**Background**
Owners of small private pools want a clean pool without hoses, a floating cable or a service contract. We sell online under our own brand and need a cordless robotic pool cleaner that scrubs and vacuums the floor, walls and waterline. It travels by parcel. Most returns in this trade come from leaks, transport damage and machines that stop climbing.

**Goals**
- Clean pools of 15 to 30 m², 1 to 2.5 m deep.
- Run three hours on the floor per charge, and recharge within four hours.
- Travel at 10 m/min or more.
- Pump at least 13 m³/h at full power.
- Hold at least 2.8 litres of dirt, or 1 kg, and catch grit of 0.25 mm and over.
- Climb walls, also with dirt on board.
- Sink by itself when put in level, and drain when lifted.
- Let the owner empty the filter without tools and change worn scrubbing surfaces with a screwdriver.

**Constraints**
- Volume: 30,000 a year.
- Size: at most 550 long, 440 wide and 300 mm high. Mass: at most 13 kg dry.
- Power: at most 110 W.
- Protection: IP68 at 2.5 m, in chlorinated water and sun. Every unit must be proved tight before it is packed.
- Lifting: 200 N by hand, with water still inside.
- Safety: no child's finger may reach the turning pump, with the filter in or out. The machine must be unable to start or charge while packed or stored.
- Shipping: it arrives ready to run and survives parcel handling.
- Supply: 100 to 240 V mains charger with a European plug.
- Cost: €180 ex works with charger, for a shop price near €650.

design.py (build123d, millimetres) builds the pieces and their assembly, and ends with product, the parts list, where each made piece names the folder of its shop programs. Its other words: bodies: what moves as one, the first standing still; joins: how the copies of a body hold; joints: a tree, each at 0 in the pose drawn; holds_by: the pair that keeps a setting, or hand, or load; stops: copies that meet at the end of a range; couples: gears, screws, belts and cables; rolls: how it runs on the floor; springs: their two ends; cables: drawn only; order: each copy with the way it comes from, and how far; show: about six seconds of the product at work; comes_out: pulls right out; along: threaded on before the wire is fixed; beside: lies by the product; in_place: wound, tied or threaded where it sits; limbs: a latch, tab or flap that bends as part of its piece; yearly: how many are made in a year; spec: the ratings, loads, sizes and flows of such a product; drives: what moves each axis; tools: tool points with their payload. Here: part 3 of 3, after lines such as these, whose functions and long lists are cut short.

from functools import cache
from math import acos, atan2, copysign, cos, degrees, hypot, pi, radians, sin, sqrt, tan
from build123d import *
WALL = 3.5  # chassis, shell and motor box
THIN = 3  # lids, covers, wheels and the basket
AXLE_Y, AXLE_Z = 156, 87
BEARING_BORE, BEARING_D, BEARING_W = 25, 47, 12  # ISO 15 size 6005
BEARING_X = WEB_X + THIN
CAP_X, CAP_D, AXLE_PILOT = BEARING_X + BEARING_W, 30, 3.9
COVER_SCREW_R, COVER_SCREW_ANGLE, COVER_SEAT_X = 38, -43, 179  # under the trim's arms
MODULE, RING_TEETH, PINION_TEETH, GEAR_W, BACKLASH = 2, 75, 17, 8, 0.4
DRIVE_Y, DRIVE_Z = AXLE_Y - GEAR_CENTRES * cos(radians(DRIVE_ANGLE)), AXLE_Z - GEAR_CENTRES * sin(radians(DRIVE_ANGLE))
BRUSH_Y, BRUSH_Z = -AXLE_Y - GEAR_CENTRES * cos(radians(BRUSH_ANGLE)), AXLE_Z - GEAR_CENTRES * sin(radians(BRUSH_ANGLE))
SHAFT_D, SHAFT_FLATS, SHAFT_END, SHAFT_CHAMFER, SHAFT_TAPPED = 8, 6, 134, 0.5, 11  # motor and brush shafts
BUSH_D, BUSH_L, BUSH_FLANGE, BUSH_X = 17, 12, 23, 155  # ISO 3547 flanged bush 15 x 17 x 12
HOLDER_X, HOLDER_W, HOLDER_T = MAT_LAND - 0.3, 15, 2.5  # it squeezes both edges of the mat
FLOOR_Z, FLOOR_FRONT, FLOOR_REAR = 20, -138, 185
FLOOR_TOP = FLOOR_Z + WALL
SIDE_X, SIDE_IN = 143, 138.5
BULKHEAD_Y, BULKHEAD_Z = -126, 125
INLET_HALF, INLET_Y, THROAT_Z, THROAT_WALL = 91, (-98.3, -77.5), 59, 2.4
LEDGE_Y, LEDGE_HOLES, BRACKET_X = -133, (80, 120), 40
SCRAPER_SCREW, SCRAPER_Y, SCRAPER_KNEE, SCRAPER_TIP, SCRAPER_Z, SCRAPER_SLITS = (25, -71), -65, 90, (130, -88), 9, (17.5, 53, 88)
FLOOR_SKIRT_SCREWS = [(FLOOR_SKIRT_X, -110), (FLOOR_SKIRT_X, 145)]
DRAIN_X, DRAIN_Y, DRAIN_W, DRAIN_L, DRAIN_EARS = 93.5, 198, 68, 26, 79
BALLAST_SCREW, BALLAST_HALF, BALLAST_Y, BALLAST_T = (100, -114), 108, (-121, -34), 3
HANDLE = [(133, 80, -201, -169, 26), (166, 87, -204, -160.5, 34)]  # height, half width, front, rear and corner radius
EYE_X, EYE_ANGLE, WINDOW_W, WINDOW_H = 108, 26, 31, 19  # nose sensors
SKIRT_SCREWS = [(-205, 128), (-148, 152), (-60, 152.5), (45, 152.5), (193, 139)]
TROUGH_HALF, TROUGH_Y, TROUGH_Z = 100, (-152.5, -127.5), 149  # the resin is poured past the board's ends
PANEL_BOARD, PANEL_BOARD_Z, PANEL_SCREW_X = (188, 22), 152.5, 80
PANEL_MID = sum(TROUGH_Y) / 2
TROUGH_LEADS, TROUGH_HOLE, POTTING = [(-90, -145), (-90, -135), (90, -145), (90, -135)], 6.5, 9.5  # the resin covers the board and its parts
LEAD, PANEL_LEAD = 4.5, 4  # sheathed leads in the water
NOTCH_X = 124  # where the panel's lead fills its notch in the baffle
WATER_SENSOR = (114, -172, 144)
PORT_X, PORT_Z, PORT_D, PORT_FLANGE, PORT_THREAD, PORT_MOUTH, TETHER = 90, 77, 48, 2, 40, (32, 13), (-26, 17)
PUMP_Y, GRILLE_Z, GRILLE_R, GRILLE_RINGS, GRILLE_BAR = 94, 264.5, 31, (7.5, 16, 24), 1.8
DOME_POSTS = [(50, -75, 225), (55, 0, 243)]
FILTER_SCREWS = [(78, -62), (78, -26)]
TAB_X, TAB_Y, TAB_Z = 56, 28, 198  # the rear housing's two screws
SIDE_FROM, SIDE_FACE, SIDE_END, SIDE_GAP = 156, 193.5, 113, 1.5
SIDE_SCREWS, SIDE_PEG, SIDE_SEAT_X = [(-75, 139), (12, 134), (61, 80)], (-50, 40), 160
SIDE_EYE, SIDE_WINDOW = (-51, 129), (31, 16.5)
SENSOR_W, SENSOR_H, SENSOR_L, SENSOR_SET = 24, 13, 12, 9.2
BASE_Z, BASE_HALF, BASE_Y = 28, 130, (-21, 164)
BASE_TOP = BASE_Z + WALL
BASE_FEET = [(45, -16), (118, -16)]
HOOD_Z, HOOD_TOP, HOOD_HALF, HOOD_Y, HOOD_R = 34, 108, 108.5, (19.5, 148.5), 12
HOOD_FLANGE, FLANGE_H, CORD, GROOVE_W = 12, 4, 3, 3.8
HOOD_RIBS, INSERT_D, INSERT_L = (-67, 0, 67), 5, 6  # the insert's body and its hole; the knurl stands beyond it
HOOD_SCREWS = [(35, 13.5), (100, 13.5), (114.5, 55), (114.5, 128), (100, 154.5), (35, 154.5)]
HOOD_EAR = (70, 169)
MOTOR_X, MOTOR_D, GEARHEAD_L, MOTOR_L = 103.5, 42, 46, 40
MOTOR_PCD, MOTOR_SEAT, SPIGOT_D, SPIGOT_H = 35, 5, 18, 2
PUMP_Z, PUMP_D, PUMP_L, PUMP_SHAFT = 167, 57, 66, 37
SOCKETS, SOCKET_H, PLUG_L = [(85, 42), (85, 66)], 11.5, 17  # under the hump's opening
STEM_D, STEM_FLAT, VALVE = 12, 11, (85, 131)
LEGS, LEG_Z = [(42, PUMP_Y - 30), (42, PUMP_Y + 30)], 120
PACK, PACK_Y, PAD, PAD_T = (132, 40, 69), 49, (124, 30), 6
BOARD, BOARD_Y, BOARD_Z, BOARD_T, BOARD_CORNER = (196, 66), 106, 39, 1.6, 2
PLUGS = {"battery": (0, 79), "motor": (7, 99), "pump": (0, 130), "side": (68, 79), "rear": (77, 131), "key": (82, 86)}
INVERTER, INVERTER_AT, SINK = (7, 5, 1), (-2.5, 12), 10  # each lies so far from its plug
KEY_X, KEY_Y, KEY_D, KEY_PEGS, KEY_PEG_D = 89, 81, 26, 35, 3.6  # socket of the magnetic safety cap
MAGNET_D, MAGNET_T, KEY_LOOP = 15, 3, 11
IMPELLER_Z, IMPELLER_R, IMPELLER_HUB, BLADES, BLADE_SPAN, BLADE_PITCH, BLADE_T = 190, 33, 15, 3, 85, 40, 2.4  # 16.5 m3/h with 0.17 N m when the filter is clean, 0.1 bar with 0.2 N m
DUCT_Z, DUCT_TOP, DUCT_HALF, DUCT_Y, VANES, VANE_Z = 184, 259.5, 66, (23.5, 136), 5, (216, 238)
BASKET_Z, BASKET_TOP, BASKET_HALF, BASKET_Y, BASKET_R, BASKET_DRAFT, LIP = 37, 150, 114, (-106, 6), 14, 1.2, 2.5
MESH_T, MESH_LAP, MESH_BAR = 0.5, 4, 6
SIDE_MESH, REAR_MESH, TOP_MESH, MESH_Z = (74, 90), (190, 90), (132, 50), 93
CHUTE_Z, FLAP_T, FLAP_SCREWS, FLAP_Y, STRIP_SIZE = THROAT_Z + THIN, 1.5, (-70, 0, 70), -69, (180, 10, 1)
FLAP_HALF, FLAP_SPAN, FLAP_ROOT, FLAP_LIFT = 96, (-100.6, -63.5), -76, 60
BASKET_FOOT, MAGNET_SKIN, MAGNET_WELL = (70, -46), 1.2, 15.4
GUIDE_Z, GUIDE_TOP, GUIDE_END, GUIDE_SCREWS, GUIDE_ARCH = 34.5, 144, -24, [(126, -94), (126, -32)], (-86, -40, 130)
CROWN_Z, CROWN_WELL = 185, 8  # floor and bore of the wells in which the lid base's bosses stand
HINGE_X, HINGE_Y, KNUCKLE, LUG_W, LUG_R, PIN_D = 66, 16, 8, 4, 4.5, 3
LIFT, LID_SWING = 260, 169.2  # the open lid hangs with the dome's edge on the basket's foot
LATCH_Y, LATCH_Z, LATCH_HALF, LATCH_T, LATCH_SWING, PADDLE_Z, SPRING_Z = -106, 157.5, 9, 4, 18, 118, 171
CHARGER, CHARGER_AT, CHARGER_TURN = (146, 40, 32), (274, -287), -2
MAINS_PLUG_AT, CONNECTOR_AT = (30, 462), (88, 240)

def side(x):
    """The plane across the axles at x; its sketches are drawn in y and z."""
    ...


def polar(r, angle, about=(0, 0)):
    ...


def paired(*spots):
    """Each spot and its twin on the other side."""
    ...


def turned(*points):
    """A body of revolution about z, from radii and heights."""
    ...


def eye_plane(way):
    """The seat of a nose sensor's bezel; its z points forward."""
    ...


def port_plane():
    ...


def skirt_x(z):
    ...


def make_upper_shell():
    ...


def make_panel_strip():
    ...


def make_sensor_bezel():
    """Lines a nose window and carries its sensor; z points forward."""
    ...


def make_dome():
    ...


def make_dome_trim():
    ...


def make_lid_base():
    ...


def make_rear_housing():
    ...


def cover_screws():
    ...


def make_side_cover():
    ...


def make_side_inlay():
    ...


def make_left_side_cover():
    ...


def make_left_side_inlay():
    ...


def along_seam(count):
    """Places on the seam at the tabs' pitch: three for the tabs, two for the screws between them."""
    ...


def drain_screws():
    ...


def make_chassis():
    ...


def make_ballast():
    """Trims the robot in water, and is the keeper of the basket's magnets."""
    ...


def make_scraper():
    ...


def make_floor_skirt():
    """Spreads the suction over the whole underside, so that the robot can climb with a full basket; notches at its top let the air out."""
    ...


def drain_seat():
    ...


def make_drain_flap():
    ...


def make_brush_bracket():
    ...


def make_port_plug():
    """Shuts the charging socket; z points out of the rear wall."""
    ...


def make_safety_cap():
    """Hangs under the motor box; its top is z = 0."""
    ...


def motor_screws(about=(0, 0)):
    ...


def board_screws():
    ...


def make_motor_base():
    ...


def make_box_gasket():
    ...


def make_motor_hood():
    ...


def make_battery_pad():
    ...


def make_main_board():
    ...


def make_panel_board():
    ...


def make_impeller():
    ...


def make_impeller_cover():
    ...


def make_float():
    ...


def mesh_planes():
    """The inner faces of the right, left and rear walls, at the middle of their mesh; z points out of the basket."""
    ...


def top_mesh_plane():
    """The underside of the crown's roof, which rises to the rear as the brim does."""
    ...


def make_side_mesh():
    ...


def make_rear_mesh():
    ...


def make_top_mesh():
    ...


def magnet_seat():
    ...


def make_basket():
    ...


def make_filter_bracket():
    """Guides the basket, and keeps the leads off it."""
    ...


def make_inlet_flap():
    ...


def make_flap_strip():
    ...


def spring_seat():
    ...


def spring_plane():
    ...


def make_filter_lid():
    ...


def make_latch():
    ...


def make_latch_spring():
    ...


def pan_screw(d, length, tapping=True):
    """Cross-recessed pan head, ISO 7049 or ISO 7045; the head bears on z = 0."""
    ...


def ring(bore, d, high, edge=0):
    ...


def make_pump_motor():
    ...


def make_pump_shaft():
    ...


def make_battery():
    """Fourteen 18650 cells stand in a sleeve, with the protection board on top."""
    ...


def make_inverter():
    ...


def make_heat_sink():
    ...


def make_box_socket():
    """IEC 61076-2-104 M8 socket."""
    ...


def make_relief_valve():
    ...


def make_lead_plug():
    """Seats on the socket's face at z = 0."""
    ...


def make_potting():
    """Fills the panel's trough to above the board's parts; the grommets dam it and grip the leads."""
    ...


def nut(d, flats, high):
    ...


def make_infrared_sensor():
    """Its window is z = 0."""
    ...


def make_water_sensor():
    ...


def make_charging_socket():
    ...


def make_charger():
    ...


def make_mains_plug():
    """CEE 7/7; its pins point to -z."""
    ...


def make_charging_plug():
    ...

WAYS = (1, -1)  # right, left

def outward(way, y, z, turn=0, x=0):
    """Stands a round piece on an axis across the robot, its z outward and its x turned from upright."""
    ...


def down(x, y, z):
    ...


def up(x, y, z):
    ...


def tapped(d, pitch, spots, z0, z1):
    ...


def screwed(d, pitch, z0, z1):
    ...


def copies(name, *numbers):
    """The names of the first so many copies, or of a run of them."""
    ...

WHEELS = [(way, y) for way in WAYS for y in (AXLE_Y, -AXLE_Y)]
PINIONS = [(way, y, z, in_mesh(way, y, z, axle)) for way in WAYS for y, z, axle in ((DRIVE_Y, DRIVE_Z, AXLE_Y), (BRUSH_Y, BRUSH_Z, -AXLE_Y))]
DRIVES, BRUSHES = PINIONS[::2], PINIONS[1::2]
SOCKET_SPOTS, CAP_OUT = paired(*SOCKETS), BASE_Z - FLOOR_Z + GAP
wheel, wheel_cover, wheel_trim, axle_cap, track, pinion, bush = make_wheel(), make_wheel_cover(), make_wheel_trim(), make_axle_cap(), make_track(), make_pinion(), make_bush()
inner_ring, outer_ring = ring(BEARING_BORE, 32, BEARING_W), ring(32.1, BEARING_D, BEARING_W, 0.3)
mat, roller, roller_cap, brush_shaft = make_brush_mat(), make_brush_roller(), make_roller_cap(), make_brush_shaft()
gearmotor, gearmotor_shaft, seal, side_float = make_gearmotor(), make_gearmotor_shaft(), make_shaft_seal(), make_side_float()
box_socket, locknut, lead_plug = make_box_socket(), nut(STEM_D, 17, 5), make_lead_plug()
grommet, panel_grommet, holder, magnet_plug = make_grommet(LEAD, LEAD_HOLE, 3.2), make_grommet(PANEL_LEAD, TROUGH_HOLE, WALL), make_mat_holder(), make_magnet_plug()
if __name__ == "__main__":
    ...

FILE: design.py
    sensor, bezel, drain_flap, side_mesh, magnet = make_infrared_sensor(), make_sensor_bezel(), make_drain_flap(), make_side_mesh(), ring(0, MAGNET_D, MAGNET_T, 0.2)
    screw, small_screw, axle_screw = pan_screw(3.5, 13), pan_screw(2.9, 9.5), pan_screw(4.8, 19)
    m3, m4, m4_short, hinge_pin = pan_screw(3, 10, False), pan_screw(4, 12, False), pan_screw(4, 8, False), ring(0, PIN_D, KNUCKLE + LUG_W, 0.3)
    box_screw, insert = pan_screw(4, 10, False), turned((2, 0), (INSERT_D / 2, 0), (INSERT_D / 2, -INSERT_L), (2, -INSERT_L))
    pump_inverter = Pos(*PLUGS["pump"], BOARD_Z + BOARD_T) * Rot(0, 0, 180) * Pos(*INVERTER_AT)
    charger_place = Pos(*CHARGER_AT) * Rot(0, 0, CHARGER_TURN)
    assembly = Compound(children=[
        Location() * make_chassis(),  # Chassis-1
        Location() * make_upper_shell(),  # Upper shell-1
        Location() * make_panel_strip(),  # Panel strip-1
        Pos(0, PANEL_MID, PANEL_BOARD_Z) * make_panel_board(),  # Panel board-1
        *[down(x, y, PANEL_BOARD_Z + BOARD_T) * small_screw for x, y in paired((PANEL_SCREW_X, PANEL_MID))],  # Board screw
        *[up(x, y, TROUGH_Z - WALL) * panel_grommet for x, y in TROUGH_LEADS],  # Panel grommet
        Location() * make_potting(),  # Potting-1
        *[eye_plane(way).location * bezel for way in WAYS],  # Sensor bezel
        *[eye_plane(way).offset(-SENSOR_SET).location * sensor for way in WAYS],  # Infrared sensor
        Pos(*WATER_SENSOR) * make_water_sensor(),  # Water sensor-1
        up(*WATER_SENSOR[:2], WATER_SENSOR[2] - THIN) * small_screw,  # Small screw-1
        port_plane().location * make_charging_socket(),  # Charging socket-1
        port_plane().offset(-WALL - 5).location * nut(PORT_THREAD, 46, 5),  # Socket nut-1
        port_plane().location * make_port_plug(),  # Port plug-1
        *[outward(way, y, z, x=skirt_x(z) + 0.02) * screw for way in WAYS for y, z in SKIRT_SCREWS],  # Shell screw
        Pos(0, 0, FLOOR_TOP) * make_ballast(),  # Ballast-1
        *[up(x, y, FLOOR_Z) * m4_short for x, y in paired(BALLAST_SCREW)],  # Ballast screw
        Location() * make_scraper(),  # Scraper-1
        *[up(x, y, FLOOR_Z - THIN) * screw for x, y in paired(SCRAPER_SCREW)],  # Floor screw
        *[Pos(way * DRAIN_X, 0, 0) * drain_flap for way in WAYS],  # Drain flap
        *[up(x, y, drain_seat()) * screw for x, y in drain_screws()],  # Floor screw
        Location() * make_brush_bracket(),  # Brush bracket-1
        *[up(x, y, FLOOR_Z) * screw for x, y in paired((BRACKET_X, LEDGE_Y), *BASE_FEET)],  # Floor screw
        Location() * make_motor_base(),  # Motor base-1
        Pos(0, 0, BASE_TOP + CORD / 2 - 0.25) * make_box_gasket(),  # Box gasket-1
        Location() * make_motor_hood(),  # Motor hood-1
        *[down(x, y, HOOD_Z) * insert for x, y in paired(*HOOD_SCREWS)],  # Insert
        *[down(x, y, HOOD_Z + FLANGE_H) * box_screw for x, y in paired(*HOOD_SCREWS)],  # Box screw
        *[down(x, y, HOOD_Z + FLANGE_H) * screw for x, y in paired(HOOD_EAR)],  # Floor screw
        Location() * make_filter_bracket(),  # Filter bracket-1
        *[down(x, y, GUIDE_Z + THIN) * screw for x, y in paired(*GUIDE_SCREWS)],  # Floor screw
        Location() * make_floor_skirt(),  # Floor skirt-1
        *[up(x, y, FLOOR_Z - THIN) * screw for x, y in paired(*FLOOR_SKIRT_SCREWS)],  # Floor screw
        Pos(0, PACK_Y, BASE_TOP) * make_battery(),  # Battery-1
        Pos(0, PACK_Y, BASE_TOP + PACK[2]) * make_battery_pad(),  # Battery pad-1
        Pos(0, BOARD_Y, BOARD_Z) * make_main_board(),  # Main board-1
        pump_inverter * make_inverter(),  # Pump inverter-1
        pump_inverter * Pos(0, 0, INVERTER[2]) * make_heat_sink(),  # Heat sink-1
        *[down(x, y, BOARD_Z + BOARD_T) * small_screw for x, y in board_screws()],  # Board screw
        *[outward(way, y, z, x=MOTOR_X) * gearmotor for way, y, z, _ in DRIVES],  # Gearmotor
        *[outward(way, y, z, turn, MOTOR_X) * gearmotor_shaft for way, y, z, turn in DRIVES],  # Gearmotor shaft
        *[outward(way, y, z, x=MOTOR_X + SPIGOT_H) * seal for way, y, z, _ in DRIVES],  # Shaft seal
        *[outward(way, *at, x=MOTOR_X + MOTOR_SEAT) * m3 for way in WAYS for at in motor_screws((DRIVE_Y, DRIVE_Z))],  # Motor screw
        Pos(0, PUMP_Y, PUMP_Z) * Rot(0, 0, 90) * make_pump_motor(),  # Pump motor-1
        Pos(0, PUMP_Y, PUMP_Z) * make_pump_shaft(),  # Pump shaft-1
        Pos(0, PUMP_Y, PUMP_Z + SPIGOT_H) * seal,  # Shaft seal-3
        *[down(x, y, PUMP_Z + WALL) * m3 for x, y in motor_screws((0, PUMP_Y))],  # Motor screw
        *[Pos(x, y, HOOD_TOP) * box_socket for x, y in SOCKET_SPOTS[:2]],  # Box socket
        Pos(*SOCKET_SPOTS[2], HOOD_TOP) * make_box_socket(),  # Charge lead socket-1
        Pos(*SOCKET_SPOTS[3], HOOD_TOP) * make_box_socket(),  # Panel lead socket-1
        Pos(*VALVE, HOOD_TOP) * make_relief_valve(),  # Relief valve-1
        *[Pos(x, y, HOOD_TOP - WALL - 5) * locknut for x, y in (*SOCKET_SPOTS, VALVE)],  # Locknut
        *[Pos(x, y, HOOD_TOP + SOCKET_H) * lead_plug for x, y in SOCKET_SPOTS[:2]],  # Lead plug
        Pos(*SOCKET_SPOTS[2], HOOD_TOP + SOCKET_H) * make_lead_plug(),  # Charge lead plug-1
        Pos(*SOCKET_SPOTS[3], HOOD_TOP + SOCKET_H) * make_lead_plug(),  # Panel lead plug-1
        *[outward(way, *SIDE_EYE, x=SIDE_X) * grommet for way in WAYS],  # Grommet
        Pos(KEY_X, KEY_Y, BASE_Z) * make_safety_cap(),  # Safety cap-1
        Pos(KEY_X, KEY_Y, BASE_Z - MAGNET_T - 0.3) * magnet,  # Magnet-1
        Pos(0, PUMP_Y, IMPELLER_Z) * make_impeller(),  # Impeller-1
        down(0, PUMP_Y, PUMP_Z + PUMP_SHAFT + THIN) * m4,  # Impeller screw-1
        Location() * make_impeller_cover(),  # Impeller cover-1
        *[down(x, y, LEG_Z + THIN) * screw for x, y in paired(*LEGS)],  # Pump screw
        Location() * make_float(),  # Float-1
        Location() * make_rear_housing(),  # Rear housing-1
        *[down(x, y, TAB_Z + THIN) * screw for x, y in paired((TAB_X, TAB_Y))],  # Pump screw
        *[outward(way, y, z, x=BUSH_X) * bush for way, y, z, _ in PINIONS],  # Bush
        *[outward(way, y, z, turn) * pinion for way, y, z, turn in PINIONS],  # Pinion
        *[outward(way, y, z, x=SHAFT_END + THIN) * m4 for way, y, z, _ in BRUSHES],  # Pinion screw
        *[outward(*place) * brush_shaft for place in BRUSHES],  # Brush shaft
        *[outward(*place) * roller for place in BRUSHES],  # Brush roller
        *[outward(*place) * roller_cap for place in BRUSHES],  # Roller cap
        *[outward(*place) * mat for place in BRUSHES],  # Brush mat
        *[outward(*place) * holder for place in BRUSHES],  # Mat holder
        *[outward(*place) * side(HOLDER_X + HOLDER_T).location * Pos(*at) * small_screw for place in BRUSHES for at in along_seam(2)],  # Holder screw
        *[outward(way, y, AXLE_Z) * wheel for way, y in WHEELS],  # Wheel
        *[outward(way, y, AXLE_Z, x=BEARING_X) * inner_ring for way, y in WHEELS],  # Bearing inner ring
        *[outward(way, y, AXLE_Z, x=BEARING_X) * outer_ring for way, y in WHEELS],  # Bearing outer ring
        *[outward(way, y, AXLE_Z, x=CAP_X) * axle_cap for way, y in WHEELS],  # Axle cap
        *[outward(way, y, AXLE_Z, x=CAP_X + THIN) * axle_screw for way, y in WHEELS],  # Axle screw
        *[outward(way, y, AXLE_Z) * wheel_cover for way, y in WHEELS],  # Wheel cover
        *[outward(way, y, AXLE_Z) * Pos(*at, COVER_SEAT_X + THIN) * screw for way, y in WHEELS for at in cover_screws()],  # Wheel screw
        *[outward(way, y, AXLE_Z) * wheel_trim for way, y in WHEELS],  # Wheel trim
        *[outward(way, 0, AXLE_Z) * track for way in WAYS],  # Track
        Location() * make_side_cover(),  # Right side cover-1
        Location() * make_left_side_cover(),  # Left side cover-1
        *[Pos(shift, 0, 0) * side_float for shift in (0, WALL - SIDE_FACE - SIDE_FROM)],  # Side float
        *[outward(way, y, z, x=SIDE_SEAT_X + THIN) * screw for way in WAYS for y, z in SIDE_SCREWS],  # Side screw
        *[outward(way, *SIDE_EYE, 90, SIDE_FACE) * sensor for way in WAYS],  # Infrared sensor
        Location() * make_side_inlay(),  # Right side inlay-1
        Location() * make_left_side_inlay(),  # Left side inlay-1
        Location() * make_basket(),  # Basket-1
        *[plane.offset(-MESH_T).location * side_mesh for plane in mesh_planes()[:2]],  # Side mesh
        mesh_planes()[2].offset(-MESH_T).location * make_rear_mesh(),  # Rear mesh-1
        *[Pos(x, y, magnet_seat()) * magnet for x, y in paired(BASKET_FOOT)],  # Magnet
        *[Pos(x, y, BASKET_Z + THIN) * magnet_plug for x, y in paired(BASKET_FOOT)],  # Magnet plug
        Pos(0, 0, CHUTE_Z) * make_inlet_flap(),  # Inlet flap-1
        Pos(0, FLAP_Y, CHUTE_Z + FLAP_T) * make_flap_strip(),  # Flap strip-1
        *[down(x, FLAP_Y, CHUTE_Z + FLAP_T + STRIP_SIZE[2]) * small_screw for x in FLAP_SCREWS],  # Small screw
        Location() * make_filter_lid(),  # Filter lid-1
        top_mesh_plane().location * make_top_mesh(),  # Top mesh-1
        *[outward(way, HINGE_Y, BASKET_TOP, x=HINGE_X) * hinge_pin for way in WAYS],  # Hinge pin
        Location() * make_latch(),  # Latch-1
        outward(1, LATCH_Y, LATCH_Z, x=-13) * ring(0, PIN_D, 26, 0.3),  # Latch pin-1
        spring_plane().location * make_latch_spring(),  # Latch spring-1
        Location() * make_lid_base(),  # Lid base-1
        *[up(x, y, CROWN_Z - THIN) * screw for x, y in paired(*FILTER_SCREWS)],  # Lid screw
        Location() * make_dome(),  # Dome-1
        *[up(x, y, z - THIN) * screw for x, y, z in paired(*DOME_POSTS)],  # Lid screw
        Location() * make_dome_trim(),  # Dome trim-1
        charger_place * make_charger(),  # Charger-1
        Pos(*MAINS_PLUG_AT, 19.75) * Rot(90, 0, 0) * make_mains_plug(),  # Mains plug-1
        Pos(*CONNECTOR_AT, 8) * Rot(-90, 0, 0) * make_charging_plug(),  # Charging plug-1
    ])


def made(folder, material, finish, **more):
    return {"folder": folder, "material": material, "finish": finish, **more}


def bought(name, material, finish, grams, **more):
    return {"bought": name, "material": material, "finish": finish, "grams": grams, **more}


def standard(name):
    return {"bought": name, "material": "stainless steel 316", "finish": "stainless steel"}


def hinge(name, on, at, axis=(1, 0, 0), **more):
    return {"name": name, "type": "hinge", "on": on, "moves": name, "at": list(at), "axis": list(axis), **more}


def put(names, way, travel):
    return {"put": names if isinstance(names, list) else [names], "from": list(way), "travel": travel}


def group(name, *steps):
    return {"group": name, "steps": list(steps)}


def first(*names):
    return {"put": list(names)}


def lead(d, *points, finish="black rubber", on="frame"):
    """A cable through points; each takes its direction from its neighbours unless it has its own."""
    spots = [p[0] if isinstance(p[0], tuple) else p for p in points]
    ways = [p[1] if isinstance(p[0], tuple) else (Vector(spots[min(k + 1, len(spots) - 1)]) - Vector(spots[max(k - 1, 0)])).normalized() for k, p in enumerate(points)]
    return {"d": d, "finish": finish, "through": [[on, list(p), list(way)] for p, way in zip(spots, ways)]}


ABOVE, BELOW, RIGHT, LEFT, FRONT, REAR = (0, 0, 1), (0, 0, -1), (1, 0, 0), (-1, 0, 0), (0, -1, 0), (0, 1, 0)
WHITE, DARK, BLACK, SMOKED, GREY = "#eef1f2 plastic", "#22252b plastic", "#17181a plastic", "#1d2230 plastic", "#5a5e63 plastic"
GEARMOTOR = "brushless planetary gear motor 42 mm, 24 V, 36:1, 100 rpm, 0.8 N m, 0.7 A, Hall sensors, stainless shaft 8 mm with two flats"
PUMP_MOTOR = "brushless motor 57 mm, 24 V, 2800 rpm, 0.2 N m, 3 A, two ball bearings, stainless shaft 8 mm with two flats"
BEARING = "plastic ball bearing 6005, acetal rings and glass balls"
CONNECTORS = [("Box socket", "Lead plug", "three poles, keyed, 3 A"), ("Charge lead socket", "Charge lead plug", "two poles, keyed, 4 A"), ("Panel lead socket", "Panel lead plug", "six poles, keyed, 1.5 A")]  # no plug fits another kind's socket
SIDES = [("right", 1, 0), ("left", -1, 1)]


def pinion_order(way, k):
    return [*(put(copies(piece, 2 * k + 1, 2 * k + 2), (way, 0, 0), 70) for piece in ("Bush", "Pinion")), put(f"Pinion screw-{k + 1}", (way, 0, 0), 70)]


def side_order(name, way, k):
    """One side from the chassis wall outward: wheels, track, covers and trims."""
    out, two = (way, 0, 0), lambda piece: copies(piece, 2 * k + 1, 2 * k + 2)
    cover, steps = f"{name.capitalize()} side", [put(f"Grommet-{k + 1}", out, 50)]
    for n in (2 * k + 1, 2 * k + 2):
        steps += [group(f"wheel {n}", first(f"Wheel-{n}"), put([f"Bearing outer ring-{n}", f"Bearing inner ring-{n}"], out, 30)), put(f"@wheel {n}", out, 45)]
    return steps + [put(two("Axle cap"), out, 25), put(two("Axle screw"), out, 35), put(f"Track-{k + 1}", out, 50),
                    group(cover, first(f"{cover} cover-1"), put(f"Side float-{k + 1}", (-way, 0, 0), 45), put(f"Infrared sensor-{k + 3}", out, 20)),
                    put(f"@{cover}", out, 50), put(copies("Side screw", 3 * k + 1, 3 * k + 3), out, 55), put(f"{cover} inlay-1", out, 15),
                    put(two("Wheel cover"), out, 25), put(copies("Wheel screw", 6 * k + 1, 6 * k + 6), out, 30), put(two("Wheel trim"), out, 15)]


def brush_order(k, way):
    inward, seam_way = (-way, 0, 0), Plane(outward(*BRUSHES[k - 1])).x_dir
    return group(f"brush {k}", first(f"Brush roller-{k}"), put(f"Roller cap-{k}", inward, 30), put(f"Brush shaft-{k}", inward, 140), {"put": [f"Brush mat-{k}"], "in_place": "wound"},
                 put(f"Mat holder-{k}", seam_way, 30), put(copies("Holder screw", 2 * k - 1, 2 * k), seam_way, 30))


def wheel_body(n):
    return [f"Wheel-{n}", f"Bearing outer ring-{n}", f"Wheel cover-{n}", f"Wheel trim-{n}", *copies("Wheel screw", 3 * n - 2, 3 * n)]

# Rails: the battery gives 25.2 V (21 to 29.4), 4.4 A at full power and 7.1 A with all three motors at their limits, through its protection board, the main board's 7.5 A fuse and a shunt to three inverters;
#   a standby regulator gives 3.3 V, 0.1 A to the controller and the power key; the controller switches the step-down converter, which gives 5 V, 1 A to the Hall sensors
#   and, through a resettable fuse, to the infrared sensors and the panel. Switched off, the robot draws about 0.3 mA.
# Gearmotors (0.7 A, limited to 1.4 A) and their Hall sensors: inverters U5 and U6, plugs J3 and J4, the motor leads.
# Pump motor (3 A, limited to 4.3 A) and its Hall sensors: inverter U7, plug J5, the pump lead. The controller finds a jam from the shunt and the Hall sensors, and throttles by the pack's thermistor.
#   A tilt sensor on the main board, fed with 3.3 V, tells it the floor, where it throttles the pump, from a wall, where the pump gets full power.
# Side infrared sensors: plugs J6 and J7, the three-pole sockets of the box, the side leads.
# Panel board: plug J8, the six-pole socket, the panel lead; it reads both nose sensors and the water sensor on their leads.
#   The power key, which starts and stops the robot, has a wire of its own to the controller; resistors hold the inverters off whenever that is reset.
# Safety cap: its magnet closes reed switch SW1 through the box's floor; by plug J9 and the key lead the pack's protection board then cuts both supply and charging.
#   Suppressor D3 then holds the battery rail under 40 V if a track is turned by hand.
# Charger (29.4 V, 2.5 A): the charging socket, its lead, the two-pole socket, plug J2, a 4 A fuse and a blocking diode.
# The seven leads from the hood are about 200 long: they are plugged while it stands on its back behind the base, and lie in loops above the board when it is shut.
PLUG_Z, PLUG_TOP, EYE_Y, EYE_Z = BOARD_Z + BOARD_T + 5, HOOD_TOP + SOCKET_H + PLUG_L, eye_plane(1).origin.Y + SENSOR_SET + SENSOR_L, eye_plane(1).origin.Z
FLOOR_LEAD, BEND = 6, 15


def sided(way, d, *points):
    """A lead that is given on the right side, and lies on that side or the other."""
    flip = lambda p: (way * p[0], *p[1:])
    return lead(d, *[(flip(p[0]), flip(p[1])) if isinstance(p[0], tuple) else flip(p) for p in points])


def from_box(way, socket, d, *outside):
    return sided(way, d, ((*socket, PLUG_TOP), ABOVE), *outside)


def service_loop(x, y, reach, top=87.5, low=62.5):
    """Out along the rear wall of the box and back."""
    return [((x, y, top), RIGHT), ((reach, y, top), RIGHT), ((reach + (top - low) / 2, y, (top + low) / 2), BELOW), ((reach, y, low), LEFT), ((x, y, low), LEFT)]


def to_board(plug):
    return (*PLUGS[plug], PLUG_Z), BELOW


def to_panel(hole):
    return [((*hole, TROUGH_Z - WALL - 2), ABOVE), ((*hole, PANEL_BOARD_Z), ABOVE)]


def on_floor(*spots, d=FLOOR_LEAD):
    return [(x, y, d / 2 + 0.5) for x, y in spots]


def charger_end(way):
    along = Vector(*polar(way, CHARGER_TURN), 0)
    return tuple(Vector(*CHARGER_AT, CHARGER[2] / 2) + along * (CHARGER[0] / 2 + 14)), tuple(along)


CABLES = [
    *[lead(d, ((x, PACK_Y + PACK[1] / 2 - 1, BASE_TOP + 52), REAR), ((x, PLUGS["battery"][1], BASE_TOP + 39), BELOW), ((x, PLUGS["battery"][1], PLUG_Z), BELOW), finish=f"{colour} rubber")
      for x, d, colour in ((-3.96, 2.2, "red"), (0, 2.2, "black"), (3.96, 1.2, "white"))],  # plus, minus and thermistor, at the JST VH pitch
    lead(4, ((0, PUMP_Y + PUMP_D / 4, PUMP_Z - PUMP_L + 4), BELOW), ((0, PUMP_Y + PUMP_D / 4, PUMP_Z - PUMP_L), BELOW), ((0, 122, 87.5), REAR), *service_loop(16, 138, 55), to_board("pump")),
    *[sided(way, 3, ((MOTOR_X - GEARHEAD_L - MOTOR_L + 4, DRIVE_Y, DRIVE_Z + MOTOR_D / 4), LEFT), ((MOTOR_X - GEARHEAD_L - MOTOR_L, DRIVE_Y, DRIVE_Z + MOTOR_D / 4), LEFT), ((6, 111, 87.5), REAR),
            *service_loop(20, 125, 58), ((PLUGS["motor"][0], 112, 62.5), FRONT), to_board("motor")) for way in WAYS],
    lead(2, ((*PLUGS["key"], PLUG_Z), ABOVE), ((81, 76, 57), FRONT), ((PACK[0] / 2 - 1, PACK_Y + PACK[1] / 2 - 8, BASE_TOP + 26), LEFT)),
    *[sided(way, 3, ((*SOCKETS[0], HOOD_TOP - 8), BELOW), ((*SOCKETS[0], 58), BELOW), ((92.5, 35.5, 48), (0.76, -0.65, 0)), ((100, 29, 58), ABOVE), ((100, 29, 80), ABOVE), ((87, 29, 93), LEFT),
            ((74, 29, 80), BELOW), ((74, 29, 72), BELOW), ((73, 42, 59), REAR), ((70, 68, 59), REAR), to_board("side")) for way in WAYS],
    *[sided(way, 3, ((*SOCKETS[1], HOOD_TOP - 8), BELOW), ((*SOCKETS[1], 66), BELOW), ((94, 82, 51), REAR), ((97, 119, 51), REAR), ((97, 131, 63), ABOVE), ((97, 131, 82), ABOVE), ((87, 131, 92), LEFT),
            ((*PLUGS["rear"], 82), BELOW), to_board("rear")) for way in WAYS],
    *[from_box(way, SOCKETS[0], LEAD, (101, 32, 155), (121, 6, 147), ((124, SIDE_EYE[0] + BEND, SIDE_EYE[1]), FRONT), ((124 + BEND, *SIDE_EYE), RIGHT), ((SIDE_FACE - SENSOR_L, *SIDE_EYE), RIGHT)) for way in WAYS],
    from_box(1, SOCKETS[1], LEAD, ((86, 84, 154), REAR), ((88, 144, 154), REAR), ((PORT_X, 166, 132), BELOW), ((PORT_X, 170, 98), (0, 0.3, -1)), (tuple(port_plane().offset(-18).origin), REAR)),
    from_box(-1, SOCKETS[1], PANEL_LEAD, ((102, 64, 154), RIGHT), (124, 54, 140), (131, 20, 118), (132, -50, 112), ((NOTCH_X, BULKHEAD_Y + 6, BULKHEAD_Z + PANEL_LEAD / 2), FRONT),
             ((NOTCH_X, BULKHEAD_Y - 3, BULKHEAD_Z + PANEL_LEAD / 2), FRONT), ((109, -143, 126), LEFT), *to_panel(TROUGH_LEADS[3])),
    *[lead(PANEL_LEAD, ((way * EYE_X, EYE_Y, EYE_Z), REAR), (way * 100, -178, EYE_Z), (way * 92, -153, 127), *to_panel(hole)) for way, hole in zip(WAYS, TROUGH_LEADS[2::-2])],
    lead(PANEL_LEAD, ((WATER_SENSOR[0], WATER_SENSOR[1] + 18, WATER_SENSOR[2] - 7), REAR), ((102, -140, 131), LEFT), *to_panel(TROUGH_LEADS[3])),
    lead(FLOOR_LEAD, charger_end(-1), *on_floor((163, -260), (172, -222), (198, -194), (226, -146), (266, -104), (340, -54), (368, 0), (334, 38), (262, 10), (224, 12), (204, 50), (203, 160), (186, 208), (130, 214), (72, 214), (44, 256), (38, 320)),
         ((MAINS_PLUG_AT[0], MAINS_PLUG_AT[1] - 62, 19.75), REAR)),
    lead(5, charger_end(1), *on_floor((408, -250), (453, -102), (466, 54), (419, 152), (357, 204), (291, 230), (228, 204), d=5), (192, 228, 10), (166, 282, 30), (132, 318, 36), (98, 312, 20), ((CONNECTOR_AT[0], CONNECTOR_AT[1] + 40, 8), FRONT)),
]

product = {
    "name": "Cordless tracked pool cleaner",
    "yearly": 30000,
    "pieces": {
        "Chassis": made("chassis", "ABS", "#d9dcde plastic"),
        "Upper shell": made("upper_shell", "ASA", WHITE),
        "Panel strip": made("panel_strip", "PC", SMOKED),
        "Panel board": made("panel_board", "FR4", "green"),
        "Sensor bezel": made("sensor_bezel", "ASA", WHITE),
        "Port plug": made("port_plug", "silicone", "light grey rubber"),
        "Ballast": made("ballast", "stainless steel 430", "stainless steel"),
        "Scraper": made("scraper", "rubber EPDM", "black rubber"),
        "Floor skirt": made("floor_skirt", "rubber EPDM", "black rubber"),
        "Drain flap": made("drain_flap", "rubber EPDM", "grey rubber"),
        "Brush bracket": made("brush_bracket", "acetal (POM)", BLACK),
        "Motor base": made("motor_base", "PBT-GF30 V0", BLACK),
        "Box gasket": made("box_gasket", "rubber EPDM", "black rubber"),
        "Motor hood": made("motor_hood", "PBT-GF30 V0", BLACK),
        "Battery pad": made("battery_pad", "foam", "dark grey"),
        "Main board": made("main_board", "FR4", "green"),
        "Safety cap": made("safety_cap", "TPU", "#e2571e plastic"),
        "Impeller": made("impeller", "PA6-GF30", BLACK),
        "Impeller cover": made("impeller_cover", "ABS", BLACK),
        "Float": made("float", "foam", "white"),  # closed-cell polystyrene
        "Side float": made("side_float", "foam", "white"),
        "Rear housing": made("rear_housing", "PC", "#2b2f3a plastic"),
        "Pinion": made("pinion", "acetal (POM)", "#e8e4d8 plastic"),
        "Brush shaft": made("brush_shaft", "stainless steel 316", "stainless steel"),
        "Brush roller": made("brush_roller", "ABS", DARK),
        "Roller cap": made("roller_cap", "ABS", DARK),
        "Brush mat": made("brush_mat", "TPU", "black rubber"),
        "Mat holder": made("mat_holder", "ABS", DARK),
        "Wheel": made("wheel", "acetal (POM)", GREY),
        "Axle cap": made("axle_cap", "acetal (POM)", GREY),
        "Wheel cover": made("wheel_cover", "ASA", WHITE),
        "Wheel trim": made("wheel_trim", "ASA", DARK),
        "Track": made("track", "TPU", "#2a2b2e rubber"),
        "Right side cover": made("right_side_cover", "ASA", WHITE),
        "Left side cover": made("left_side_cover", "ASA", WHITE),
        "Right side inlay": made("right_side_inlay", "PC", SMOKED),
        "Left side inlay": made("left_side_inlay", "PC", SMOKED),
        "Filter bracket": made("filter_bracket", "ABS", GREY),
        "Basket": made("basket", "PP", GREY),
        "Magnet plug": made("magnet_plug", "PP", GREY),
        "Side mesh": made("side_mesh", "fabric", "white"),  # polyester, 180 micron
        "Rear mesh": made("rear_mesh", "fabric", "white"),
        "Top mesh": made("top_mesh", "fabric", "white"),
        "Inlet flap": made("inlet_flap", "silicone", "light grey rubber"),
        "Flap strip": made("flap_strip", "stainless steel 316", "stainless steel"),
        "Filter lid": made("filter_lid", "PP", GREY),
        "Latch": made("latch", "acetal (POM)", "#e2571e plastic"),
        "Latch spring": made("latch_spring", "stainless steel 304", "stainless steel"),
        "Lid base": made("lid_base", "PC", SMOKED),
        "Dome": made("dome", "PC", SMOKED),
        "Dome trim": made("dome_trim", "ASA", "#d9622b plastic"),
        "Gearmotor": bought(GEARMOTOR, "steel", "steel", 560, threads=tapped(3, 0.5, motor_screws(), 0, -8)),
        "Gearmotor shaft": bought(GEARMOTOR, "stainless steel 316", "stainless steel", 17),
        "Pump motor": bought(PUMP_MOTOR, "steel", "black paint", 700, threads=tapped(3, 0.5, motor_screws(), 0, -8)),
        "Pump shaft": bought(PUMP_MOTOR, "stainless steel 316", "stainless steel", 20, threads=tapped(4, 0.7, [(0, 0)], PUMP_SHAFT, PUMP_SHAFT - SHAFT_TAPPED)),
        "Shaft seal": bought("rotary shaft seal 8 x 22 x 7, double lip, greased, nitrile, stainless spring", "rubber NBR", "black rubber", 5.1),
        "Bush": bought("flanged plain bush 15 x 17 x 12, flange 23, PTFE compound", "PTFE", "#3c3c3c plastic", 1.7),
        "Bearing inner ring": bought(BEARING, "acetal (POM)", "white plastic", 6),
        "Bearing outer ring": bought(BEARING, "acetal (POM)", "white plastic", 16),
        "Battery": bought("lithium-ion battery pack 7S2P 18650, 25.2 V, 5.2 Ah, 131 Wh, with protection board, thermistor and an input that switches it off", "lithium-ion cells", "#2a62b8 plastic", 760),
        "Pump inverter": bought("three-phase driver chip MCT8316ZT, VQFN-40", "bakelite", BLACK, 0.1),
        "Heat sink": bought("heat sink 10 x 10 x 10, with thermal adhesive", "aluminium 6063-T6", "#202020 paint", 1.6),
        **{name: bought(f"bulkhead socket M8, {poles}, on a flatted M12 x 1.5 stem with O-ring, IP68", "stainless steel 316", "stainless steel", 11, threads=[screwed(STEM_D, 1.5, 0, -8), screwed(8, 1, 3.5, SOCKET_H)])
           for name, _, poles in CONNECTORS},
        **{name: bought(f"plug M8, {poles}, IP68, moulded on its lead", "TPU", BLACK, 4, threads=tapped(8, 1, [(0, 0)], -7, 0)) for _, name, poles in CONNECTORS},
        "Relief valve": bought("pressure relief valve with leak-test port, opens outward at 0.6 bar, on a flatted M12 x 1.5 stem with O-ring, IP68", "PA6", BLACK, 3, threads=[screwed(STEM_D, 1.5, 0, -8)]),
        "Panel grommet": bought("grommet for a 6.5 mm hole, bore 3.8", "rubber EPDM", "black rubber", 0.2),
        "Grommet": bought("slit grommet for an 11 mm hole, bore 4.3", "rubber EPDM", "black rubber", 0.7),
        "Potting": bought("clear polyurethane potting resin", "TPU", "clear", 42),
        "Locknut": bought("locknut M12 x 1.5, nylon", "PA6", "light grey", 1, threads=tapped(12, 1.5, [(0, 0)], 0, 5)),
        "Infrared sensor": bought("infrared distance sensor module 5 V, potted, IP68", "PC", "#8fa6c4 plastic", 7),
        "Water sensor": bought("water sensor 5 V, two stainless electrodes, potted, IP68", "ABS", BLACK, 5),
        "Charging socket": bought("waterproof charging socket M40, two contacts, keyed, 30 V 5 A, IP68", "PA6", "#d9dcde plastic", 28, threads=[screwed(PORT_THREAD, 1.5, 0, -18)]),
        "Socket nut": bought("locknut M40 x 1.5, nylon", "PA6", "light grey", 3, threads=tapped(PORT_THREAD, 1.5, [(0, 0)], 0, 5)),
        "Magnet": {"bought": "MAGNET 15x3"},
        "Charger": bought("battery charger 100 to 240 V, 29.4 V 2.5 A, 72.5 W", "PC V0", "#4a4d52 plastic", 290),
        "Mains plug": bought("European mains plug CEE 7/7, 10 A, moulded on its cord", "PVC", BLACK, 45),
        "Charging plug": bought("charging plug, two contacts, keyed, 30 V 5 A, moulded on its cord", "PVC", BLACK, 15),
        **{name: standard("TAPPING 3.5x13") for name in ("Shell screw", "Floor screw", "Pump screw", "Wheel screw", "Side screw", "Lid screw")},
        "Box screw": standard("ISO7045 M4x10"),
        "Insert": {"bought": "INSERT M4x6"},  # knurled, set hot
        "Small screw": standard("TAPPING 2.9x9.5"),
        "Board screw": standard("TAPPING 2.9x9.5"),
        "Holder screw": standard("TAPPING 2.9x9.5"),
        "Axle screw": standard("TAPPING 4.8x19"),
        "Motor screw": bought("sealing screw ISO 7045 M3x10, O-ring under its head, locking patch", "stainless steel 316", "stainless steel", 1, threads=[screwed(3, 0.5, 0, -10)]),
        "Pinion screw": bought("pan head screw M4 x 12 with locking patch", "stainless steel 316", "stainless steel", 2, threads=[screwed(4, 0.7, 0, -12)]),
        "Impeller screw": bought("pan head screw M4 x 12, left-hand thread", "stainless steel 316", "stainless steel", 2, threads=[screwed(4, 0.7, 0, -12)]),
        "Ballast screw": standard("ISO7045 M4x8"),
        "Hinge pin": bought("knurled pin 3 x 12, knurl 6 long at one end", "stainless steel 316", "stainless steel", 0.7),
        "Latch pin": bought("knurled pin 3 x 26, knurl 4 long at one end", "stainless steel 316", "stainless steel", 1.5),
    },
    "bodies": {
        "frame": ["Chassis-1"],
        **{f"{name} drive wheel": wheel_body(2 * k + 1) for name, _, k in SIDES},
        **{f"{name} front wheel": wheel_body(2 * k + 2) for name, _, k in SIDES},
        **{f"{name} pinion": [f"Gearmotor shaft-{k + 1}", f"Pinion-{2 * k + 1}"] for name, _, k in SIDES},
        **{f"{name} brush": [f"Pinion-{2 * k + 2}", *copies("Holder screw", 2 * k + 1, 2 * k + 2), *(f"{piece}-{k + 1}" for piece in ("Pinion screw", "Brush shaft", "Brush roller", "Roller cap", "Brush mat", "Mat holder"))] for name, _, k in SIDES},
        "impeller": ["Pump shaft-1", "Impeller-1", "Impeller screw-1"],
        "basket": ["Basket-1", *copies("Side mesh", 2), "Rear mesh-1", *copies("Magnet", 2, 3), *copies("Magnet plug", 2), "Inlet flap-1", "Flap strip-1", *copies("Small screw", 2, 4), *copies("Hinge pin", 2)],
        "lid": ["Filter lid-1", "Top mesh-1", "Latch pin-1", "Latch spring-1", "Lid base-1", "Dome-1", "Dome trim-1", *copies("Lid screw", 8)],
        "latch": ["Latch-1"],
        "safety cap": ["Safety cap-1", "Magnet-1"],
    },
    "joins": [
        ["Panel strip-1", "Upper shell-1", "glue"], ["Dome trim-1", "Dome-1", "glue"], ["Battery pad-1", "Battery-1", "glue"],
        ["Pump inverter-1", "Main board-1", "solder"], ["Heat sink-1", "Pump inverter-1", "glue"],
        *[[f"Sensor bezel-{k}", "Upper shell-1", "glue"] for k in (1, 2)], *[[f"Infrared sensor-{k}", f"Sensor bezel-{k}", "glue"] for k in (1, 2)],
        ["Infrared sensor-3", "Right side cover-1", "glue"], ["Infrared sensor-4", "Left side cover-1", "glue"],
        ["Right side inlay-1", "Right side cover-1", "snap"], ["Left side inlay-1", "Left side cover-1", "snap"], *[[one, "Chassis-1", "snap"] for one in copies("Grommet", 2)],
        ["Side float-1", "Right side cover-1", "press"], ["Side float-2", "Left side cover-1", "press"], ["Potting-1", "Upper shell-1", "glue"], *[[one, "Upper shell-1", "snap"] for one in copies("Panel grommet", 4)],
        *[[f"Wheel trim-{k}", f"Wheel cover-{k}", "snap"] for k in (1, 2, 3, 4)],
        *[[f"Bush-{k}", "Chassis-1", "press"] for k in (1, 2, 3, 4)],  # bushes, outer rings and roller caps are also shut in by their neighbours
        *[[f"Bearing outer ring-{k}", f"Wheel-{k}", "press"] for k in (1, 2, 3, 4)], *[[f"Shaft seal-{k}", "Motor hood-1", "press"] for k in (1, 2, 3)],
        *[[f"Roller cap-{k}", f"Brush roller-{k}", "press"] for k in (1, 2)], ["Port plug-1", "Charging socket-1", "press"], *[[one, "Motor base-1", "press"] for one in copies("Insert", 12)],
        ["Magnet-1", "Safety cap-1", "press"],
        *[[pin, "Basket-1", "press"] for pin in copies("Hinge pin", 2)], ["Latch pin-1", "Filter lid-1", "press"],
        *[["Basket-1", one, "weld"] for one in ("Side mesh-1", "Side mesh-2", "Rear mesh-1")], ["Filter lid-1", "Top mesh-1", "weld"],  # the frame's plastic is melted into the weave
        *[["Basket-1", one, "weld"] for one in copies("Magnet plug", 2)],
    ],
    "joints": [
        *[hinge(f"{name} drive wheel", "frame", (way * (BEARING_X + BEARING_W / 2), AXLE_Y, AXLE_Z)) for name, way, _ in SIDES],
        *[hinge(f"{name} front wheel", "frame", (way * (BEARING_X + BEARING_W / 2), -AXLE_Y, AXLE_Z)) for name, way, _ in SIDES],
        *[hinge(f"{name} pinion", "frame", (way * MOTOR_X, DRIVE_Y, DRIVE_Z)) for name, way, _ in SIDES],
        *[hinge(f"{name} brush", "frame", (way * (BUSH_X - BUSH_L / 2), BRUSH_Y, BRUSH_Z)) for name, way, _ in SIDES],
        hinge("impeller", "frame", (0, PUMP_Y, PUMP_Z), BELOW),
        {"name": "basket", "type": "slide", "on": "frame", "moves": "basket", "at": [0, sum(INLET_Y) / 2, BASKET_Z], "axis": list(ABOVE), "range": [0, LIFT], "comes_out": True},  # two magnets draw it onto the ballast with about 20 N
        hinge("lid", "basket", (0, HINGE_Y, BASKET_TOP), LEFT, range=[0, LID_SWING], after={"basket": LIFT, "latch": LATCH_SWING}, holds_by="hand"),
        hinge("latch", "lid", (0, LATCH_Y, LATCH_Z), LEFT, range=[0, LATCH_SWING], after={"basket": LIFT}),
        {"name": "safety cap", "type": "slide", "on": "frame", "moves": "safety cap", "at": [KEY_X, KEY_Y, BASE_Z], "axis": list(BELOW), "range": [0, CAP_OUT], "comes_out": True, "holds_by": ["Safety cap-1", "Motor base-1"]},
    ],
    "stops": [
        {"joint": "basket", "at": 0, "between": ["Basket-1", "Ballast-1"]},
        {"joint": "lid", "at": 0, "between": ["Filter lid-1", "Basket-1"]}, {"joint": "lid", "at": LID_SWING, "between": ["Dome-1", "Basket-1"]},
        {"joint": "latch", "at": 0, "between": ["Latch-1", "Filter lid-1"]}, {"joint": "latch", "at": LATCH_SWING, "between": ["Latch-1", "Filter lid-1"]},
    ],
    "couples": [
        *[{"follows": f"{name} pinion", "drive": f"{name} drive wheel", "ratio": RING_TEETH / PINION_TEETH, "between": [f"Pinion-{2 * k + 1}", f"Wheel-{2 * k + 1}"]} for name, _, k in SIDES],
        *[{"follows": f"{name} front wheel", "drive": f"{name} drive wheel", "between": [f"Wheel-{2 * k + 2}", f"Wheel-{2 * k + 1}"], "belt": f"Track-{k + 1}"} for name, _, k in SIDES],
        *[{"follows": f"{name} brush", "drive": f"{name} front wheel", "ratio": RING_TEETH / PINION_TEETH, "between": [f"Pinion-{2 * k + 2}", f"Wheel-{2 * k + 2}"]} for name, _, k in SIDES],
    ],
    "drives": [
        *[{"joint": f"{name} drive wheel", "by": [f"Gearmotor-{k + 1}", f"Gearmotor shaft-{k + 1}"], "rated": 3, "peak": 6, "speed": 132} for name, _, k in SIDES],
        {"joint": "impeller", "by": ["Pump motor-1", "Pump shaft-1"], "rated": 0.2, "peak": 0.3, "speed": 16800},
    ],
    "tools": [{"on": "Basket-1", "at": [0, sum(BASKET_Y) / 2, MESH_Z], "payload_kg": 1}],
    "rolls": {"along": list(FRONT), "wheels": [[f"{name} {wheel}", f"Wheel-{2 * k + n}"] for name, _, k in SIDES for n, wheel in ((1, "drive wheel"), (2, "front wheel"))]},  # the wheels roll on the tracks, not on the floor
    "limbs": [{"name": "inlet flap", "of": "Inlet flap-1", "box": [[-FLAP_HALF - 1, FLAP_SPAN[0] - 1, -1], [FLAP_HALF + 1, FLAP_ROOT, FLAP_T + 1]], "at": [0, FLAP_ROOT, CHUTE_Z + FLAP_T], "axis": list(LEFT), "range": [0, FLAP_LIFT]}],
    "springs": [{"copy": "Latch spring-1", "from": ["lid", [0, spring_seat(), SPRING_Z]], "to": ["latch", [0, LATCH_Y + 1.5, SPRING_Z]]}],
    "beside": ["Charger-1", "Mains plug-1", "Charging plug-1"],
    "cables": CABLES,
    "order": [
        first("Chassis-1"),
        put("Ballast-1", ABOVE, 150), put(copies("Ballast screw", 2), BELOW, 20),
        put(["Scraper-1", "Floor skirt-1", *copies("Drain flap", 2)], BELOW, 30), put([*copies("Floor screw", 6), *copies("Floor screw", 19, 22)], BELOW, 30),
        group("hood", first("Motor hood-1"), put("Shaft seal-1", RIGHT, 15), put("Shaft seal-2", LEFT, 15), put("Shaft seal-3", ABOVE, 15),
              put(["Pump motor-1", "Pump shaft-1"], BELOW, 180), put(copies("Motor screw", 9, 12), ABOVE, 20),
              put([*copies("Box socket", 2), "Charge lead socket-1", "Panel lead socket-1", "Relief valve-1"], ABOVE, 15), put(copies("Locknut", 5), BELOW, 80),
              *[step for _, way, k in SIDES for step in ({"put": [f"Gearmotor-{k + 1}", f"Gearmotor shaft-{k + 1}"], "path": [[-way * 32, 0, 0], [0, 0, -80]]},
                                                         put(copies("Motor screw", 4 * k + 1, 4 * k + 4), (way, 0, 0), 35))]),
        group("board", first("Main board-1"), put("Pump inverter-1", ABOVE, 10), put("Heat sink-1", ABOVE, 10)),
        group("motor box", first("Motor base-1"), put(copies("Insert", 12), ABOVE, 20), put("@board", ABOVE, 20), put(copies("Board screw", 3, 10), ABOVE, 20), put("Battery-1", ABOVE, 20), put("Battery pad-1", ABOVE, 10),
              put("Box gasket-1", ABOVE, 80), put("@hood", ABOVE, 80), put(copies("Box screw", 12), ABOVE, 100)),  # the leads are plugged before the hood is lowered
        put("@motor box", ABOVE, 150), put(copies("Floor screw", 9, 12), BELOW, 20), put(copies("Floor screw", 13, 14), ABOVE, 140),
        put("Filter bracket-1", ABOVE, 140), put(copies("Floor screw", 15, 18), ABOVE, 140),
        group("brushes", first("Brush bracket-1"), brush_order(1, 1), put("@brush 1", RIGHT, 50), brush_order(2, -1), put("@brush 2", LEFT, 50)),
        put("@brushes", ABOVE, 170), put(copies("Floor screw", 7, 8), BELOW, 20), *[step for _, way, k in SIDES for step in pinion_order(way, k)],
        group("shell", first("Upper shell-1"), put(copies("Sensor bezel", 2), FRONT, 35), {"put": copies("Infrared sensor", 2), "path": [[0, 8, 0], [0, 0, -50]]}, put("Water sensor-1", BELOW, 70), put("Small screw-1", BELOW, 70),
              put(copies("Panel grommet", 4), BELOW, 70), put("Panel board-1", ABOVE, 20), put(copies("Board screw", 2), ABOVE, 20),  # the leads are drawn up through the grommets and soldered above the trough
              {"put": ["Potting-1"], "in_place": "poured"}, put("Panel strip-1", ABOVE, 10),
              put("Charging socket-1", port_plane().z_dir, 30), put("Socket nut-1", -port_plane().z_dir, 20), put("Port plug-1", port_plane().z_dir, 20)),
        put("@shell", ABOVE, 170), put(copies("Shell screw", 5), RIGHT, 45), put(copies("Shell screw", 6, 10), LEFT, 45),
        *[step for one in SIDES for step in side_order(*one)],
        put([*copies("Lead plug", 2), "Charge lead plug-1", "Panel lead plug-1"], ABOVE, 130),  # in sight, through the open hump
        put("Impeller-1", ABOVE, 80), put("Impeller screw-1", ABOVE, 80), put("Impeller cover-1", ABOVE, 150), put(copies("Pump screw", 4), ABOVE, 160),
        put("Float-1", ABOVE, 80), put("Rear housing-1", ABOVE, 70), put(copies("Pump screw", 5, 6), ABOVE, 80),
        group("dome", first("Lid base-1"), put("Dome-1", ABOVE, 60), put(copies("Lid screw", 5, 8), BELOW, 90), put("Dome trim-1", FRONT, 45)),
        group("lid", first("Filter lid-1"), put("Top mesh-1", BELOW, 65), put("Latch spring-1", FRONT, 30), put("Latch-1", FRONT, 30), put("Latch pin-1", RIGHT, 30), put("@dome", ABOVE, 40), put(copies("Lid screw", 4), BELOW, 50)),
        group("basket", first("Basket-1"), put("Side mesh-1", LEFT, 10), put("Side mesh-2", RIGHT, 10), put("Rear mesh-1", FRONT, 10), put(copies("Magnet", 2, 3), ABOVE, 130), put(copies("Magnet plug", 2), ABOVE, 130),
              put("Inlet flap-1", ABOVE, 100), put("Flap strip-1", ABOVE, 100), put(copies("Small screw", 2, 4), ABOVE, 100), {"put": ["@lid"], "path": [[0, -2.6, 0], [0, 0, 60]]}, put("Hinge pin-1", RIGHT, 70), put("Hinge pin-2", LEFT, 70)),
        put("@basket", ABOVE, 250),
        group("cap", first("Safety cap-1"), put("Magnet-1", ABOVE, 10)), put("@cap", BELOW, 30),
        put(["Charger-1", "Mains plug-1", "Charging plug-1"], ABOVE, 50),
    ],
    "show": [
        {"move": {"safety cap": CAP_OUT}, "seconds": 0.2},
        {"move": {"roll": 300, "impeller": 2160, "inlet flap": FLAP_LIFT}, "seconds": 2.5, "steady": True},
        {"move": {"roll": 0, "impeller": 3600}, "seconds": 1.5, "steady": True},
        {"move": {"inlet flap": 0}, "seconds": 0.2}, {"move": {"basket": LIFT}, "seconds": 1}, {"move": {"latch": LATCH_SWING}, "seconds": 0.3}, {"move": {"lid": 100}, "seconds": 0.9},
    ],
    "spec": {
        "size": [None, None, 265],
        "grams": 11500, "volts": 25.2, "watts": 110, "run_hours": 3,  # 110 W on a wall, 43 W on average on the floor
        "ip": 68,  # works 2.5 m deep
        "flows": [{"of": "water", "bar": 0.1, "in": [0, sum(INLET_Y) / 2, FLOOR_TOP], "out": [0, PUMP_Y + 20, DUCT_TOP], "open": {"inlet flap": FLAP_LIFT}}],
        "loads": [{"in": "Motor hood-1", "bar": 0.6}, *[{"joint": f"{name} drive wheel", "newton_metres": 3} for name, *_ in SIDES],
                  {"on": "Upper shell-1", "newtons": 200, "way": list(ABOVE), "at": [0, HANDLE[0][2] - WALL, HANDLE[0][0]]}],  # lifted by the handle, full of water
    },
}
